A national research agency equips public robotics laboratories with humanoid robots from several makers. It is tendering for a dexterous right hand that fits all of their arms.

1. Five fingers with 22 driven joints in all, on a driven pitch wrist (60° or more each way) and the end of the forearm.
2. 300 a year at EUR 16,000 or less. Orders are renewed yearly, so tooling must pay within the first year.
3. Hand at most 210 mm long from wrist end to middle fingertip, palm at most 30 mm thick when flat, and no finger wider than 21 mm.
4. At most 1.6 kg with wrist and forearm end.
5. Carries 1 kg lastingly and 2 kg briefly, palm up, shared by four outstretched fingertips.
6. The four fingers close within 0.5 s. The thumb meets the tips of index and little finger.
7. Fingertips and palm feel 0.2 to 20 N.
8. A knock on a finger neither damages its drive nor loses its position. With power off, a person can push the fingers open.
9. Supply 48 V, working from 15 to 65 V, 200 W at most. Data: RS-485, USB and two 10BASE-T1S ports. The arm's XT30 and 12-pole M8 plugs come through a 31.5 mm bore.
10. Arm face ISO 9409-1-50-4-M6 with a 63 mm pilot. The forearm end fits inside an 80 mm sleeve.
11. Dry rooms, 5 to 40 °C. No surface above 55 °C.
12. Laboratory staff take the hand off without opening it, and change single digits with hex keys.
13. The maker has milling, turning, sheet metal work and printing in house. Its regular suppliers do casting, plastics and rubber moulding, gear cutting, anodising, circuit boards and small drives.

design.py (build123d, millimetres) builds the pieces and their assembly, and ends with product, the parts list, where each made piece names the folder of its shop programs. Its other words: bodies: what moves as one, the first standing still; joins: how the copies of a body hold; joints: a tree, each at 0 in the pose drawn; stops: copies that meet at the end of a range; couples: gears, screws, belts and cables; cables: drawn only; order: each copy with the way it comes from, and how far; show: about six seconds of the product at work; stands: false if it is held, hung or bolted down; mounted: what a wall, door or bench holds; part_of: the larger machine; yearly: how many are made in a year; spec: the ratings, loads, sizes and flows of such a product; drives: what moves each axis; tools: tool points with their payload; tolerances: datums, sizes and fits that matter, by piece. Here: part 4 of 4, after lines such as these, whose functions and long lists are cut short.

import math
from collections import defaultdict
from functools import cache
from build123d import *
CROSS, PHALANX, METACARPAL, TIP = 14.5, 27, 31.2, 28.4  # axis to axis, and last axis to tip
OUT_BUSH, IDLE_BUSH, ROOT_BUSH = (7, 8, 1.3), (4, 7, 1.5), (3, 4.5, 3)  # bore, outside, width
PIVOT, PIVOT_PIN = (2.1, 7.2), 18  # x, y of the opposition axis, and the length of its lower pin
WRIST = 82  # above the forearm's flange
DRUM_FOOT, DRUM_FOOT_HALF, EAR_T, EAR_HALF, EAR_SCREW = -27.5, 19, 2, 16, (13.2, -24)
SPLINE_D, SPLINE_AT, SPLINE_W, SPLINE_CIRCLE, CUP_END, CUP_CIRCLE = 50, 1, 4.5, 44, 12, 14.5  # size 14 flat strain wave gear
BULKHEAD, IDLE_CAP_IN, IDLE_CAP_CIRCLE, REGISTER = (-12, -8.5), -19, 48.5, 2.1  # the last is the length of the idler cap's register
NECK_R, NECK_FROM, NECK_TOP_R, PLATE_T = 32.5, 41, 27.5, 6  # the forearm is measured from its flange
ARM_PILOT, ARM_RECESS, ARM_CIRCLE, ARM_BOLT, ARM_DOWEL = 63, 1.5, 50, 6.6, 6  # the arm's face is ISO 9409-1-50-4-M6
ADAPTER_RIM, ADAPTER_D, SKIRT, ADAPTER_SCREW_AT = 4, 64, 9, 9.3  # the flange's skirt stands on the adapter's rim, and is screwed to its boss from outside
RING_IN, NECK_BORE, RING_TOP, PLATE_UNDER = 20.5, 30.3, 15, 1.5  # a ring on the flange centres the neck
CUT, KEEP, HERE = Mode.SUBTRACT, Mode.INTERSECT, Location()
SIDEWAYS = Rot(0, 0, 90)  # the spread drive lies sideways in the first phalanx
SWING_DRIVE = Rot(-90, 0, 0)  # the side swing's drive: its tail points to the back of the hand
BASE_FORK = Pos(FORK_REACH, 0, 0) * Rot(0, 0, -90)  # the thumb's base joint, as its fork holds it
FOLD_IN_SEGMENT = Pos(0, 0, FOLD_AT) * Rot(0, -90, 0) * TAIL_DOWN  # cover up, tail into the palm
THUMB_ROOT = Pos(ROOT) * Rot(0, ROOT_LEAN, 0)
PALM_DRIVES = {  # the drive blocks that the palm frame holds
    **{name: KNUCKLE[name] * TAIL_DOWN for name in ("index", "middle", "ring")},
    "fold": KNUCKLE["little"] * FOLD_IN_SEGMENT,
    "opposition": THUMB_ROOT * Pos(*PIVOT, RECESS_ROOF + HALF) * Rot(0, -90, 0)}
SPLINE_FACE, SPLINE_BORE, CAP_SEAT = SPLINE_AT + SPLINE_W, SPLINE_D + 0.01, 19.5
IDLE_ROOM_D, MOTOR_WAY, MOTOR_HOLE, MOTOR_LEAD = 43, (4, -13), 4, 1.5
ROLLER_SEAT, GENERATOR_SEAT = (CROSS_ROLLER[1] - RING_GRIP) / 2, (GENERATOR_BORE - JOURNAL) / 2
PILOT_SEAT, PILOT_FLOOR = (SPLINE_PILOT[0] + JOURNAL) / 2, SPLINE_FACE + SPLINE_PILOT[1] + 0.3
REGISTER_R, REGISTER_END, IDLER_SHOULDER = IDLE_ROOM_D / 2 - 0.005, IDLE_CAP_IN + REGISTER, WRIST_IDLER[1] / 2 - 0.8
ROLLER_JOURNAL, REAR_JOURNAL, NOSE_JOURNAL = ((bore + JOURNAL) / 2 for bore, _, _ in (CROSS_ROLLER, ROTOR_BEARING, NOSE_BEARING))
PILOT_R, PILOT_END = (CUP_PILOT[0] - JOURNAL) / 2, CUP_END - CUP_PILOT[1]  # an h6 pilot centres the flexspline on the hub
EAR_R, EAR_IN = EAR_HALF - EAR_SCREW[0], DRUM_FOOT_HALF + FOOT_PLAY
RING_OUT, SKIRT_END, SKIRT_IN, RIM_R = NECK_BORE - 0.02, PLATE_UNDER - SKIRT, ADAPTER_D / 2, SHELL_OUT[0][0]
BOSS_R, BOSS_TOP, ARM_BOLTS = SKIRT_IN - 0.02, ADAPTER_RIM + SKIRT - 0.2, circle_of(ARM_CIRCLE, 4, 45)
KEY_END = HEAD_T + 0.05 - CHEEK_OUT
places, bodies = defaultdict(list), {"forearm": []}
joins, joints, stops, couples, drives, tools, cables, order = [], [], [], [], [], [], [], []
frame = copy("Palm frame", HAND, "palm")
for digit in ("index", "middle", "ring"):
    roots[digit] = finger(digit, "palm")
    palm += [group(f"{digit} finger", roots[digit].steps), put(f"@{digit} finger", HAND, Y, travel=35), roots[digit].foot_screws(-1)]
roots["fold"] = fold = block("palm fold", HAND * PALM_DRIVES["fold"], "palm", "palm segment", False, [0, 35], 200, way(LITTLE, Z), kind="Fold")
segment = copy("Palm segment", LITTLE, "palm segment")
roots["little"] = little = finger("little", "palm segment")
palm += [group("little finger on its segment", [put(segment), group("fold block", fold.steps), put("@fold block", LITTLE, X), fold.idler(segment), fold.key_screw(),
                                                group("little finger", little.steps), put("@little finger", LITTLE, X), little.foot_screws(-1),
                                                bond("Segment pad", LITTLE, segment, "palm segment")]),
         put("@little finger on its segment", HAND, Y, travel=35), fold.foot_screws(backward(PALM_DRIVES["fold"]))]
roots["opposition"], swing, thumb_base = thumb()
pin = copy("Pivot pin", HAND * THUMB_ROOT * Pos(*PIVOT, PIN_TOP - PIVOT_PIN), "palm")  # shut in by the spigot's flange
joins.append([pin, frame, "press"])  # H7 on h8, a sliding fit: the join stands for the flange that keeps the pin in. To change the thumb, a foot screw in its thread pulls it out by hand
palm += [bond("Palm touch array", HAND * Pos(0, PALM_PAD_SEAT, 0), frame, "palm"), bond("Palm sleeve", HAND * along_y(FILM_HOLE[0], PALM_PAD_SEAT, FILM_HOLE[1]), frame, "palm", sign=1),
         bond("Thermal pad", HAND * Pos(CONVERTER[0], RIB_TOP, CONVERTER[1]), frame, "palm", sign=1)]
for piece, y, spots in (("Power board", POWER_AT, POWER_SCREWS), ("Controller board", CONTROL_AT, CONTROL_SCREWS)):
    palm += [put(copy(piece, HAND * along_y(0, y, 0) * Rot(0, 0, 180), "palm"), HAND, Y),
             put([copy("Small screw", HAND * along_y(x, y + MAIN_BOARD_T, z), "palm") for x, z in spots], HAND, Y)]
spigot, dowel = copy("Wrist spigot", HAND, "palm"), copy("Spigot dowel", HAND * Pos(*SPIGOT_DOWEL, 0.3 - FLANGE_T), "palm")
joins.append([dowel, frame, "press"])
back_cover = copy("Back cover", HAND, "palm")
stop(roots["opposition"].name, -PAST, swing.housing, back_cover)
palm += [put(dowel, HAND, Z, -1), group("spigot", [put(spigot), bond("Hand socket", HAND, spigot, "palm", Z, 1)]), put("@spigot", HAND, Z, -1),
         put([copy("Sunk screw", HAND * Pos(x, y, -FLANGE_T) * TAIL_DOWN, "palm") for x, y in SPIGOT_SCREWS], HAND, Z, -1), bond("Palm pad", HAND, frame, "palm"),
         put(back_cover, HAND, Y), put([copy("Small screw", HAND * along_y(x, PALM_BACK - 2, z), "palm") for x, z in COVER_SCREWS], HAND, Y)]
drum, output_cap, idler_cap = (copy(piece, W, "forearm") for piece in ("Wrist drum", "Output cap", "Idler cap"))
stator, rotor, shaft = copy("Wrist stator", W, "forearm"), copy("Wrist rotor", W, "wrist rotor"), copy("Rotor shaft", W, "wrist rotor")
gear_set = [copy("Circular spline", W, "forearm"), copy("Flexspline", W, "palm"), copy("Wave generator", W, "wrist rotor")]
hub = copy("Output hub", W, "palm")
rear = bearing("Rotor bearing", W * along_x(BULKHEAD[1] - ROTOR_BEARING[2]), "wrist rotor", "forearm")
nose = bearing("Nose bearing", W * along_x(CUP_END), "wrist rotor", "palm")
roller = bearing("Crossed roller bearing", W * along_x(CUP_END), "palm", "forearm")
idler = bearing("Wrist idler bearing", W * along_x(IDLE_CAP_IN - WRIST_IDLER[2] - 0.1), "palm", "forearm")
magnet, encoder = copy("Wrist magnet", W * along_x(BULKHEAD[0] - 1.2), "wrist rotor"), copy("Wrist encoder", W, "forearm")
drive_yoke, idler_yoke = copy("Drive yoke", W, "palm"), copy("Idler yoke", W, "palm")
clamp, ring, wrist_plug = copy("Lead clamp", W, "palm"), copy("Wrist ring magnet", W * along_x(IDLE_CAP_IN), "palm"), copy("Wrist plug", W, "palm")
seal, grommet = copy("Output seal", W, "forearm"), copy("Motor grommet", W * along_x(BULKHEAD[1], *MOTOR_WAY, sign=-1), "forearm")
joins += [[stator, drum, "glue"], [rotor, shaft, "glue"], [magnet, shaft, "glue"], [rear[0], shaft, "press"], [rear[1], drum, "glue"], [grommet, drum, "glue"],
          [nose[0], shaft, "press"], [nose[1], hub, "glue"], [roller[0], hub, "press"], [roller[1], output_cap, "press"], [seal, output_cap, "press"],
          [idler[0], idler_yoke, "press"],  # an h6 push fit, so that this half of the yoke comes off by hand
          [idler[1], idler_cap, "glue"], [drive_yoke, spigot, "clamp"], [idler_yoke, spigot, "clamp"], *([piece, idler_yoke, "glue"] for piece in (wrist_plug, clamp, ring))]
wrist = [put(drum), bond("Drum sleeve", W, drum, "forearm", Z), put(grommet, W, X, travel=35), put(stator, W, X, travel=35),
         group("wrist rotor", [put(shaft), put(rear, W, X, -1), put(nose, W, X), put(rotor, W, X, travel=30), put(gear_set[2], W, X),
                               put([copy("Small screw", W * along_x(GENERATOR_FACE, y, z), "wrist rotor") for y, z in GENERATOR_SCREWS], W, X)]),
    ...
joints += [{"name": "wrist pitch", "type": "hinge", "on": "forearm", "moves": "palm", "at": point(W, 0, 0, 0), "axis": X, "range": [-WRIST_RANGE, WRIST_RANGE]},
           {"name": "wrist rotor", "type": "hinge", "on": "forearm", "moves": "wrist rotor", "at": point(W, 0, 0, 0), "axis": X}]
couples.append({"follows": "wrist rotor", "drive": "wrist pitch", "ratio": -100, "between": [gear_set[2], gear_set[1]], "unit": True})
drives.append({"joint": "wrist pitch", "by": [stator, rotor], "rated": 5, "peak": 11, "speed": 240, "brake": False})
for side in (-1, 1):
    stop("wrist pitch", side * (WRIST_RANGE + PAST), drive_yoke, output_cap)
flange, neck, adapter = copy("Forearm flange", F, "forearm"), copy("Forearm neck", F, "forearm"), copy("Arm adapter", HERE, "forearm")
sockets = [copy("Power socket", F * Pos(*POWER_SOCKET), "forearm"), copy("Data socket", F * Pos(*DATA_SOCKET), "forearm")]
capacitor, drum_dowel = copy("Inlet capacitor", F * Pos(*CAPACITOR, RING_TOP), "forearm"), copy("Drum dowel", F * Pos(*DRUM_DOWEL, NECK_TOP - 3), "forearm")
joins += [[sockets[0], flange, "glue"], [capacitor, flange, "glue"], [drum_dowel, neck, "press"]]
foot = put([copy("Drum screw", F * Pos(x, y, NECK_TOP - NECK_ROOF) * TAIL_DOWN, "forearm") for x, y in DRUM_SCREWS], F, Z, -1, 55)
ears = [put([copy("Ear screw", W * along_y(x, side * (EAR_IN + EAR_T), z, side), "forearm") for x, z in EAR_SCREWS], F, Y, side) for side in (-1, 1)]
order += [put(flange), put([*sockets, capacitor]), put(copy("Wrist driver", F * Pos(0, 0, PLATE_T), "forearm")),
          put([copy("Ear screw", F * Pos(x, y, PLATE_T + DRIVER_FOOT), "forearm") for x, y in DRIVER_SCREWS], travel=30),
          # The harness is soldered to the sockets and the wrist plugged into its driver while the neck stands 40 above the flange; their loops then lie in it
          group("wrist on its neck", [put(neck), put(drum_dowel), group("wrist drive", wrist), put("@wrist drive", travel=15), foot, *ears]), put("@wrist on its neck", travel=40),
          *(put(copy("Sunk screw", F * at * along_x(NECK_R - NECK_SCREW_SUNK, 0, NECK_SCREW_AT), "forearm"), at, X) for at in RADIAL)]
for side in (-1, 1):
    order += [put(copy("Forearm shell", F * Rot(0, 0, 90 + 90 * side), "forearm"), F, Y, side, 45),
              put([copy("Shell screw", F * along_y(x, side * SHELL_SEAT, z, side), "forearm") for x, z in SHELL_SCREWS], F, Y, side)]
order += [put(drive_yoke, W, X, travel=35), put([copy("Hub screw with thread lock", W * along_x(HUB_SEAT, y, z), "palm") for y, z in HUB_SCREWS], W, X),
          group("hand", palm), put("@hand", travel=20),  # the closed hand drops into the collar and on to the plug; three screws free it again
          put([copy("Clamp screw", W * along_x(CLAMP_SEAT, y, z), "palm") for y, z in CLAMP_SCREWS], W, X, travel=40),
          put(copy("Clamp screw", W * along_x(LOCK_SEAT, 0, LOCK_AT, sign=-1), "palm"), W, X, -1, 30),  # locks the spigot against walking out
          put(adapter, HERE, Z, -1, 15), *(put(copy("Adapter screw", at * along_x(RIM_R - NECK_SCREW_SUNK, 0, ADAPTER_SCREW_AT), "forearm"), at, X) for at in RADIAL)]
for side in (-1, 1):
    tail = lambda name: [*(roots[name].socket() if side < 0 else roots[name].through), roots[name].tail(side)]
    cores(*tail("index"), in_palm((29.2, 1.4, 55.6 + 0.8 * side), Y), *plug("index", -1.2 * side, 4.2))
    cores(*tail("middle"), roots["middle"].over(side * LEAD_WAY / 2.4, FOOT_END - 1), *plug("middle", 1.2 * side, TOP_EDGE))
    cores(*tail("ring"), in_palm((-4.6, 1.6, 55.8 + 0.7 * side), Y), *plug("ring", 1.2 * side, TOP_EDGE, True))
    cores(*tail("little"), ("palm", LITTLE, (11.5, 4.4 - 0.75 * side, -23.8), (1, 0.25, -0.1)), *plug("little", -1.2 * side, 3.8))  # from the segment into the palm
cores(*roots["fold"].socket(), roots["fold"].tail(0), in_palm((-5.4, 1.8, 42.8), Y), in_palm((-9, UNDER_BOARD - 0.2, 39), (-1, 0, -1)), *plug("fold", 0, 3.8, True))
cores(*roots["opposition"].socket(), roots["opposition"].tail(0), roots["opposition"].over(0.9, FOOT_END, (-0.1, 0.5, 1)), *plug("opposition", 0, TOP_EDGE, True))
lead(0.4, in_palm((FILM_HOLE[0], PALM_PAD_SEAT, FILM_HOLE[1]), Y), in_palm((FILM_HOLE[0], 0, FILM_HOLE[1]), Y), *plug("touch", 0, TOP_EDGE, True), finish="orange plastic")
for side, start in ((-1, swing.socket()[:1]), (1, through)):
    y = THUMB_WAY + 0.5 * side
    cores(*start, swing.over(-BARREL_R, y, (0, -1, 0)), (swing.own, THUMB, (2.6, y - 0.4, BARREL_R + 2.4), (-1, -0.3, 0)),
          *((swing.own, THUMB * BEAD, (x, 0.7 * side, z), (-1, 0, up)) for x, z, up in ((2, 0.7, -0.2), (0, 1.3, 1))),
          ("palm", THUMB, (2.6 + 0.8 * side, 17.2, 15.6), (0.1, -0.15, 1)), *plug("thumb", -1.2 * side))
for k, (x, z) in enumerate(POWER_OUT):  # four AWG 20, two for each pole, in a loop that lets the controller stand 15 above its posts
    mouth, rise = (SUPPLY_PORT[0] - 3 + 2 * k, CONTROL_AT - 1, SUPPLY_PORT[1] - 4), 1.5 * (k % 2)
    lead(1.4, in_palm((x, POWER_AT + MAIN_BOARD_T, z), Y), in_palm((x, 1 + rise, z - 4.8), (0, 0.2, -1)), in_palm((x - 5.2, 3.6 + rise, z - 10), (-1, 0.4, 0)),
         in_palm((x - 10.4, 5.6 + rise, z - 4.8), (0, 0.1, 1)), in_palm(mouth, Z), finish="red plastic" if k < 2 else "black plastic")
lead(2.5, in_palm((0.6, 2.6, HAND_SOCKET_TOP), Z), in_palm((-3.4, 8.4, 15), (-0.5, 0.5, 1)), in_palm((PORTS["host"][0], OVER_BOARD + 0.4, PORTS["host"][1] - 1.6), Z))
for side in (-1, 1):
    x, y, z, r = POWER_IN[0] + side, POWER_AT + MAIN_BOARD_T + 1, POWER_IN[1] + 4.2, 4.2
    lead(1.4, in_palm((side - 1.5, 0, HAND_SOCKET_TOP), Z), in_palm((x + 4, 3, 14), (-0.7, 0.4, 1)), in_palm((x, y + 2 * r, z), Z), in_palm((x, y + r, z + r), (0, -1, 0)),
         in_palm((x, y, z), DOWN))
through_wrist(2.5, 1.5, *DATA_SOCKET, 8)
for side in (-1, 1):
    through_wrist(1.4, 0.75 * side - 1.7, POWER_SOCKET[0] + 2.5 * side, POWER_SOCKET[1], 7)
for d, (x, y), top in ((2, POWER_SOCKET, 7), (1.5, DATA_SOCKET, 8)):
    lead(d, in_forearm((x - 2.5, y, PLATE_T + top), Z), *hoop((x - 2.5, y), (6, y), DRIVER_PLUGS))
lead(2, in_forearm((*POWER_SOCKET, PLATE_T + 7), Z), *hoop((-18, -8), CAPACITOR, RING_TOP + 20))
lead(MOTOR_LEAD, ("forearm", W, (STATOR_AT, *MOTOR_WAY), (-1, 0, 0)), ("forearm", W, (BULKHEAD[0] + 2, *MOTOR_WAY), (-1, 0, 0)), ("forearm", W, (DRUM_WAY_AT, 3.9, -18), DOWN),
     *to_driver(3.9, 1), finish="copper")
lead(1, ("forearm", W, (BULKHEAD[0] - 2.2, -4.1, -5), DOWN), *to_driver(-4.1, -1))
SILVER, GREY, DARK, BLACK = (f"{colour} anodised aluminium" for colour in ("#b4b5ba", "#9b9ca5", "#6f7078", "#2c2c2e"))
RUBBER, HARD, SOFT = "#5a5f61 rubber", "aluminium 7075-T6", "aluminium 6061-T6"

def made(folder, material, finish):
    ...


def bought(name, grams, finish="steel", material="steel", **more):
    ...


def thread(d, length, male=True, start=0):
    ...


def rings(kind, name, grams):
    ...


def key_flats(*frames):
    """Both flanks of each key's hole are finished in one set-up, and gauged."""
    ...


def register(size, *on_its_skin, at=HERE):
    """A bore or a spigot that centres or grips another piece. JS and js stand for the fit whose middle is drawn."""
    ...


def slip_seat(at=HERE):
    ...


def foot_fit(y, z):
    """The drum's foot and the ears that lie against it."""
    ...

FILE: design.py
CLOSE_SIZES = {
    "Palm frame": register("H7", PIVOT[0] - ROOT_BUSH[0] / 2, PIVOT[1], -18, at=THUMB_ROOT),  # the thumb's pivot pin slides in it
    "Drive block": slip_seat(), "Fold block": slip_seat(), "Finger end phalanx": slip_seat(),
    "Finger first phalanx": key_flats(Pos(0, 0, PHALANX)) + slip_seat(SIDEWAYS), "Finger middle phalanx": key_flats(Pos(0, 0, PHALANX)) + slip_seat(),
    "Thumb metacarpal": key_flats(Pos(0, 0, METACARPAL)), "Thumb fork": key_flats(HERE, BASE_FORK),
    "Knuckle cross": key_flats(HERE, Pos(0, 0, CROSS) * SIDEWAYS), "Palm segment": key_flats(FOLD_IN_SEGMENT),
    "Thumb swivel": key_flats(THUMB_ROOT.inverse() * PALM_DRIVES["opposition"]) + slip_seat(SWING_DRIVE),
    # The two splines stand 0.01 off centre at the middle of these fits, and 0.028 with every size at its limit
    "Output cap": register("JS6", SPLINE_FACE + 1, PILOT_SEAT, 0) + register("JS6", CUP_END + 2, ROLLER_SEAT, 0),
    "Output hub": register("js6", CUP_END - 0.5, PILOT_R, 0) + register("js6", CUP_END + 2, ROLLER_JOURNAL, 0),
    "Wrist drum": register("H7", SPLINE_AT + 2, SPLINE_BORE / 2, 0) + register("H7", IDLE_CAP_IN + 1, IDLE_ROOM_D / 2, 0) + foot_fit(DRUM_FOOT_HALF, EAR_SCREW[1]),
    "Idler cap": register("js6", IDLE_CAP_IN + 1, REGISTER_R, 0),
    "Forearm neck": register("H8", NECK_BORE, 0, PLATE_T + 1) + foot_fit(EAR_IN, WRIST + EAR_SCREW[1]),
    "Forearm flange": register("h8", RING_OUT, 0, PLATE_T + 1) + register("H8", -SKIRT_IN, 0, 0),
    "Arm adapter": register("h8", -BOSS_R, 0, ADAPTER_SCREW_AT) + register("H7", ARM_PILOT / 2, 0, ARM_RECESS / 2)}

# Motor and reducer are built to order; their ratings are worked out from their sizes, and their insides are left out
#   Motor: 3.6 kPa in the air gap at rated torque. At 0.003 N m/A and 6 ohm that takes 0.37 A and 0.8 W, and 11.1 V at 360 degrees a second.
#   Its pinion is not magnetic, so the magnet on it gives 45 mT at the rotor's sensor, which needs 30 and follows 60,000 rpm.
#   Reducer: module 0.2, faces 1.8, rims 0.5 and 0.55 behind the rings' roots. With the worst of five planets bearing a quarter over its share, the roots see
#   430 MPa at the joint's peak and 930 MPa at 1.5 N m, which case-hardened steel bears some thousand times.
#   Clutch: in its H7 seat it slips between 0.8 and 1.2 N m, above the drive's 0.7 and under the reducer's 1.5; each joint is tried on the bench.
MOTOR = "outer-rotor brushless motor 10 x 5.6 mm, stator 8 x 3, 12 V, 0.0011 N m rated, 0.0022 N m peak, with 11-tooth beryllium copper pinion"
REDUCER = "planetary reducer 10 mm, five stepped planets, case-hardened, 75:1, 0.35 N m rated, 1.5 N m at most, hollow knurled input, output with two flats"
STRAIN_WAVE, FRAMELESS = "strain wave gear size 14, flat, 100:1", "frameless brushless motor 38 x 7 mm, 48 V 40 W, 0.08 N m rated"
CONNECTOR = "micro circular blind-mate connector, 16 poles of 3 A, 100 V"
FINGERS = ("index", "middle", "ring", "little")


def pose(knuckle=0, middle=0, end=0, spread=0, fingers=FINGERS):
    fan = {"index": 1, "middle": 0.2, "ring": -0.5, "little": -0.9}
    return {f"{digit} {joint}": angle for digit in fingers
            for joint, angle in (("knuckle", knuckle), ("middle joint", middle), ("end joint", end), ("spread", round(spread * fan[digit], 1)))}


def thumb_pose(opposition=0, swing=0, base=0, middle=0, end=0):
    return {"thumb opposition": opposition, "thumb swing": swing, "thumb base": base, "thumb middle joint": middle, "thumb end joint": end}


product = {
    "name": "Dexterous five-finger robot hand on a pitch wrist",
    "yearly": 300,
    "part_of": "humanoid robot arm",
    "stands": False,
    "mounted": [adapter],
    "pieces": {
        "Palm frame": made("palm_frame", SOFT, SILVER),
        "Back cover": made("back_cover", SOFT, GREY),
        "Palm segment": made("palm_segment", HARD, SILVER),
        "Wrist spigot": made("wrist_spigot", SOFT, DARK),
        "Drive block": made("drive_block", HARD, BLACK),
        "Drive cover": made("drive_cover", HARD, BLACK),
        "Fold block": made("drive_block", HARD, GREY),
        "Fold cover": made("drive_cover", HARD, GREY),
        "Knuckle cross": made("knuckle_cross", HARD, DARK),
        "Finger first phalanx": made("first_phalanx", HARD, GREY),
        "First phalanx cover": made("first_phalanx_cover", HARD, GREY),
        "First phalanx plate": made("first_phalanx_plate", HARD, GREY),
        "Finger middle phalanx": made("middle_phalanx", HARD, GREY),
        "Middle phalanx cover": made("middle_phalanx_cover", HARD, GREY),
        "Finger end phalanx": made("end_phalanx", HARD, GREY),
        "End phalanx cover": made("end_phalanx_cover", HARD, GREY),
        "Thumb swivel": made("thumb_swivel", HARD, BLACK),
        "Swing cover": made("swing_cover", HARD, BLACK),
        "Thumb fork": made("thumb_fork", HARD, BLACK),
        "Thumb fork plate": made("thumb_fork_plate", HARD, BLACK),
        "Thumb metacarpal": made("thumb_metacarpal", HARD, GREY),
        "Thumb plate": made("thumb_plate", HARD, GREY),
        "Palm pad": made("palm_pad", "silicone", RUBBER),
        "Segment pad": made("segment_pad", "silicone", RUBBER),
        "Knuckle pad": made("knuckle_pad", "silicone", RUBBER),
        "First pad": made("first_pad", "silicone", RUBBER),
        "Middle pad": made("middle_pad", "silicone", RUBBER),
        "Thumb pad": made("thumb_pad", "silicone", RUBBER),
        "Fingertip cap": made("tip_cap", "silicone", RUBBER),
        "Spur wheel": made("spur_wheel", "alloy steel 42CrMo4", "steel"),
        "Lay pinion": made("lay_pinion", "phosphor bronze", "bronze"),
        "Joint board": made("joint_board", "FR4", "black plastic"),
        "Controller board": made("controller_board", "FR4", "green plastic"),
        "Power board": made("power_board", "FR4", "green plastic"),
        "Drive yoke": made("drive_yoke", SOFT, SILVER),
        "Idler yoke": made("idler_yoke", SOFT, SILVER),
        "Wrist drum": made("wrist_drum", SOFT, DARK),
        "Output cap": made("output_cap", SOFT, DARK),
        "Idler cap": made("idler_cap", SOFT, DARK),
        "Output hub": made("output_hub", "alloy steel 42CrMo4", "blackened steel"),
        "Rotor shaft": made("rotor_shaft", "stainless steel 303", "steel"),
        "Forearm neck": made("forearm_neck", SOFT, DARK),
        "Forearm shell": made("forearm_shell", SOFT, DARK),
        "Forearm flange": made("forearm_flange", SOFT, DARK),
        "Arm adapter": made("arm_adapter", SOFT, DARK),
        "Motor": bought(MOTOR, 1.6),
        "Motor rotor": bought(MOTOR, 0.9),
        "Reducer ring": bought(REDUCER, 0.6),
        "Reducer sun": bought(REDUCER, 1),
        "Reducer carrier": bought(REDUCER, 1.5, threads=thread(2, 4.5, False, KEY_END + 4.5)),
        "Slip ring": bought("tolerance ring 10.3 x 10.8 x 2.2, overload clutch slipping at 1 N m", 0.07),
        "Lay stud": bought("shoulder screw 2 x 2.3, M1.6, hardened, thread lock", 0.12, threads=thread(1.6, 2.5)),
        "Encoder magnet": bought("diametric encoder magnet 3 x 0.8, NdFeB N48H", 0.04, "nickel"),
        "Output bush": bought("plain bearing 7 x 8 x 1.3, PTFE-lined steel, 250 MPa", 0.1),
        "Idler bush": bought("plain bearing 4 x 7 x 1.5, fibre-filled self-lubricating polymer, 80 MPa", 0.06, "black plastic", "PPS-GF40"),
        "Pivot bush": bought("flanged plain bearing 3 x 4.5 x 3, flange 7.5 x 0.75, fibre-filled self-lubricating polymer, 80 MPa", 0.07, "black plastic", "PPS-GF40"),
        "Pivot pin": bought("pull-out dowel pin 3 h8 x 18, tapped M2, hardened", 0.9),
        "Drum dowel": {"bought": "ISO2338 3x6"},
        "Spigot dowel": {"bought": "ISO2338 2x6"},
        "Tip touch array": bought("touch sensor film 10 x 20, 12 pressure points, 0.1 to 25 N, with bus chip and plug", 0.07, "orange plastic", "PET"),
        "Palm touch array": bought("touch sensor film 62 x 73, cut to the palm pad's outline, 90 pressure points, 0.1 to 25 N, with bus chip", 0.55, "orange plastic", "PET"),
        "Thermal pad": bought("self-adhesive thermal gap pad 7 x 14 x 1, 6 W/mK", 0.3, "grey rubber", "silicone"),
        "Lead relief": bought("strain relief bead of neutral-cure silicone", 0.01, "grey rubber", "silicone"),
        "Cross sleeve": bought("slit silicone cable sleeve 1.5 x 2.5, cut to 2", 0.01, "black rubber", "silicone"),
        "Swivel sleeve": bought("slit silicone cable sleeve 2.2 x 3, cut to 1", 0.01, "black rubber", "silicone"),
        "Palm sleeve": bought("slit silicone cable sleeve 4 x 5, cut to 7", 0.06, "black rubber", "silicone"),
        "Drum sleeve": bought("silicone cable sleeve 7.5 x 8.5, cut to 11 and pressed oval", 0.2, "black rubber", "silicone"),
        "Lead clamp": bought("silicone strip 1.5 thick, cut to 6.8 x 12", 0.15, "black rubber", "silicone"),
        "Motor grommet": bought("silicone grommet 1.5 x 4 x 2", 0.03, "black rubber", "silicone"),
        "Output seal": bought("rotary shaft lip seal 24 x 28 x 3, NBR, without spring", 0.6, "black rubber", "rubber"),
        "Wrist plug": bought(CONNECTOR + ", right-angle plug with leads", 1.5, "black plastic", "PA6"),
        "Hand socket": bought(CONNECTOR + ", socket with leads", 1.8, "black plastic", "PA6"),
        "Key screw": bought("wafer-head socket screw M2x4, head 8, thread lock", 0.28, threads=thread(2, 4)),
        "Cover screw": bought("wafer-head socket screw M1.6x4, thread lock", 0.07, threads=thread(1.6, 4)),
        "Long cover screw": bought("wafer-head socket screw M1.6x6, thread lock", 0.1, threads=thread(1.6, 6)),
        "Foot screw": {"bought": "ISO4762 M2x8"},
        "Small screw": {"bought": "ISO4762 M2x6"},
        "Sunk screw": {"bought": "ISO10642 M3x8"},
        "Wrist stator": bought(FRAMELESS, 33, "copper"),
        "Wrist rotor": bought(FRAMELESS, 10),
        "Circular spline": bought(STRAIN_WAVE, 31),
        "Flexspline": bought(STRAIN_WAVE, 9),
        "Wave generator": bought(STRAIN_WAVE, 20),
        **rings("Crossed roller bearing", "crossed roller bearing CRBT205 20 x 31 x 5", 15),
        **rings("Wrist idler bearing", "ball bearing 6702 15 x 21 x 4", 3.5),
        **rings("Rotor bearing", "sealed ball bearing MR106-2RS 6 x 10 x 3", 0.7),
        **rings("Nose bearing", "ball bearing 683 3 x 7 x 3", 0.45),
        "Wrist magnet": bought("diametric encoder magnet 5 x 1", 0.15, "nickel"),
        "Wrist ring magnet": bought("diametric encoder ring magnet 11.5 x 14 x 1", 0.35, "nickel"),
        "Wrist encoder": bought("dual magnetic encoder module, 14 bit, motor and absolute output angle, 5 V", 1.5, "green plastic", "FR4"),
        "Wrist driver": bought("servo driver module 15 to 65 V, 5 A", 12, "green plastic", "FR4"),
        "Inlet capacitor": bought("electrolytic capacitor 100 uF 100 V, 10 x 20", 2.5, "black plastic", "aluminium 1050-H14"),
        "Power socket": bought("XT30 panel socket, two poles, 30 A", 1.5, "yellow plastic", "PA6"),
        "Data socket": bought("M8 panel socket, 12 pins, mounting thread M10 x 0.75", 5, "nickel", "brass", threads=thread(10, PLATE_T - PLATE_UNDER, start=PLATE_T)),
        "Cup screw": {"bought": "ISO4762 M2.5x6"},
        "Spline screw": {"bought": "ISO7380 M3x25"},
        "Cap screw": {"bought": "ISO10642 M2x6"},
        "Ear screw": {"bought": "ISO4762 M2.5x6"},
        "Drum screw": {"bought": "ISO7380 M3x8"},
        "Adapter screw": {"bought": "ISO10642 M4x10"},
        "Shell screw": {"bought": "ISO7380 M3x8"},
        "Hub screw with thread lock": {"bought": "ISO7380 M4x8", "finish": "blackened steel"},
        "Clamp screw": {"bought": "ISO4762 M2.5x16", "finish": "blackened steel"},
    },
    "tolerances": {piece: {"features": features} for piece, features in CLOSE_SIZES.items()},
    "bodies": bodies,
    # Glue is a retaining compound that can be undone round bearings and idler bushes, epoxy round motors, magnets and the power socket, heat-conducting silicone
    # under the lacquered joint boards, and silicone adhesive on a primer under all rubber and round the hand's connector; touch films and the thermal pad are self-adhesive.
    # Every screw goes in with thread lock, the crossed roller bearing's rings are pressed with retaining compound, and the gears run in grease.
    "joins": joins,
    "joints": joints,
    "stops": stops,
    "couples": couples,
    "drives": drives,
    "tools": tools,
    # Rails and drivers
    #   Inlet, 15 to 65 V, 200 W at peak: XT30 socket -> a capacitor that damps the switch-on surge, the wrist driver, and two AWG 20 through the wrist
    #   -> three poles each of the connector in the spigot -> a plug on the power board (7 A fuse, ideal diode, a clamp under 100 V, and a switch that cuts the converter off above 69 V).
    #   The controller keeps the hand under 6 A there, so that it has less power below 24 V.
    #   The wrist driver wakes with a limit of 40 W, which the controller lifts only as far as the hand's draw leaves room under 200 W.
    #   The host's own fuse, 15 A at most, protects what lies ahead of the power board.
    #   12 V, 11 A at peak and 1.8 A with every joint holding its rated torque: step-down converter -> four AWG 20 -> controller board.
    #   Each socket there has its own 3 A fuse. A digit's plug has two leads of three AWG 28 cores (12 V, ground, bus): one to the socket of its knuckle or
    #   swing drive (0.5 A), and one through that drive to the outer three (1.5 A), each of which is plugged into the one before. Fold and opposition have a lead each.
    #   3.3 V: made on the controller (0.3 A) for processor and ports, and on each joint board (0.05 A) for processor and angle sensors.
    #   Each of the 22 motors (0.75 A at peak, 0.5 A from the rail) is soldered to the three-phase bridge on its own joint board, which also reads its two
    #   encoder magnets, and a thermistor by which it lowers the current from 48 C on the link.
    #   Each tip's touch array is plugged into the end joint's board; the palm's has its own socket on the controller.
    #   The wrist motor (2 A at peak) and its two encoders go to the wrist driver. No joint has a brake: without power the wrist sinks to its stop.
    #   The host's emergency stop opens the inlet, and so cuts every drive; a watchdog damps the joints when commands cease.
    #   Two 10BASE-T1S pairs, RS-485 and USB run from the M8 socket through that connector's other ten poles to the controller; the wrist driver hangs on the RS-485 pair.
    "cables": cables,
    "order": order,

    "show": [
        {"move": {**pose(spread=16), **thumb_pose(swing=-15, base=50), "wrist pitch": -25}, "seconds": 0.9},
        {"move": {**pose(62, 70, 42), **thumb_pose(55, -10, 62, 20, 45), "wrist pitch": 35}, "seconds": 1.2},
        {"move": {**pose(5, 10, 5), **thumb_pose(60, 0, 62), "wrist pitch": 0}, "seconds": 0.8},
        {"move": {**pose(41, 51, 31, fingers=["index"]), **thumb_pose(75, 12, 56, 10, 16)}, "seconds": 0.8},
        {"move": {**pose(), **pose(42, 42, 25, fingers=["little"]), "little spread": -4, "palm fold": 28, **thumb_pose(97, 4, 52, 12, 18)}, "seconds": 1},
        {"move": {**pose(), "palm fold": 0, **thumb_pose(base=35)}, "seconds": 0.8},
        {"move": thumb_pose(), "seconds": 0.5}],
    "spec": {"grams": 620 + 820,
             "volts": 48, "watts": 200},
}
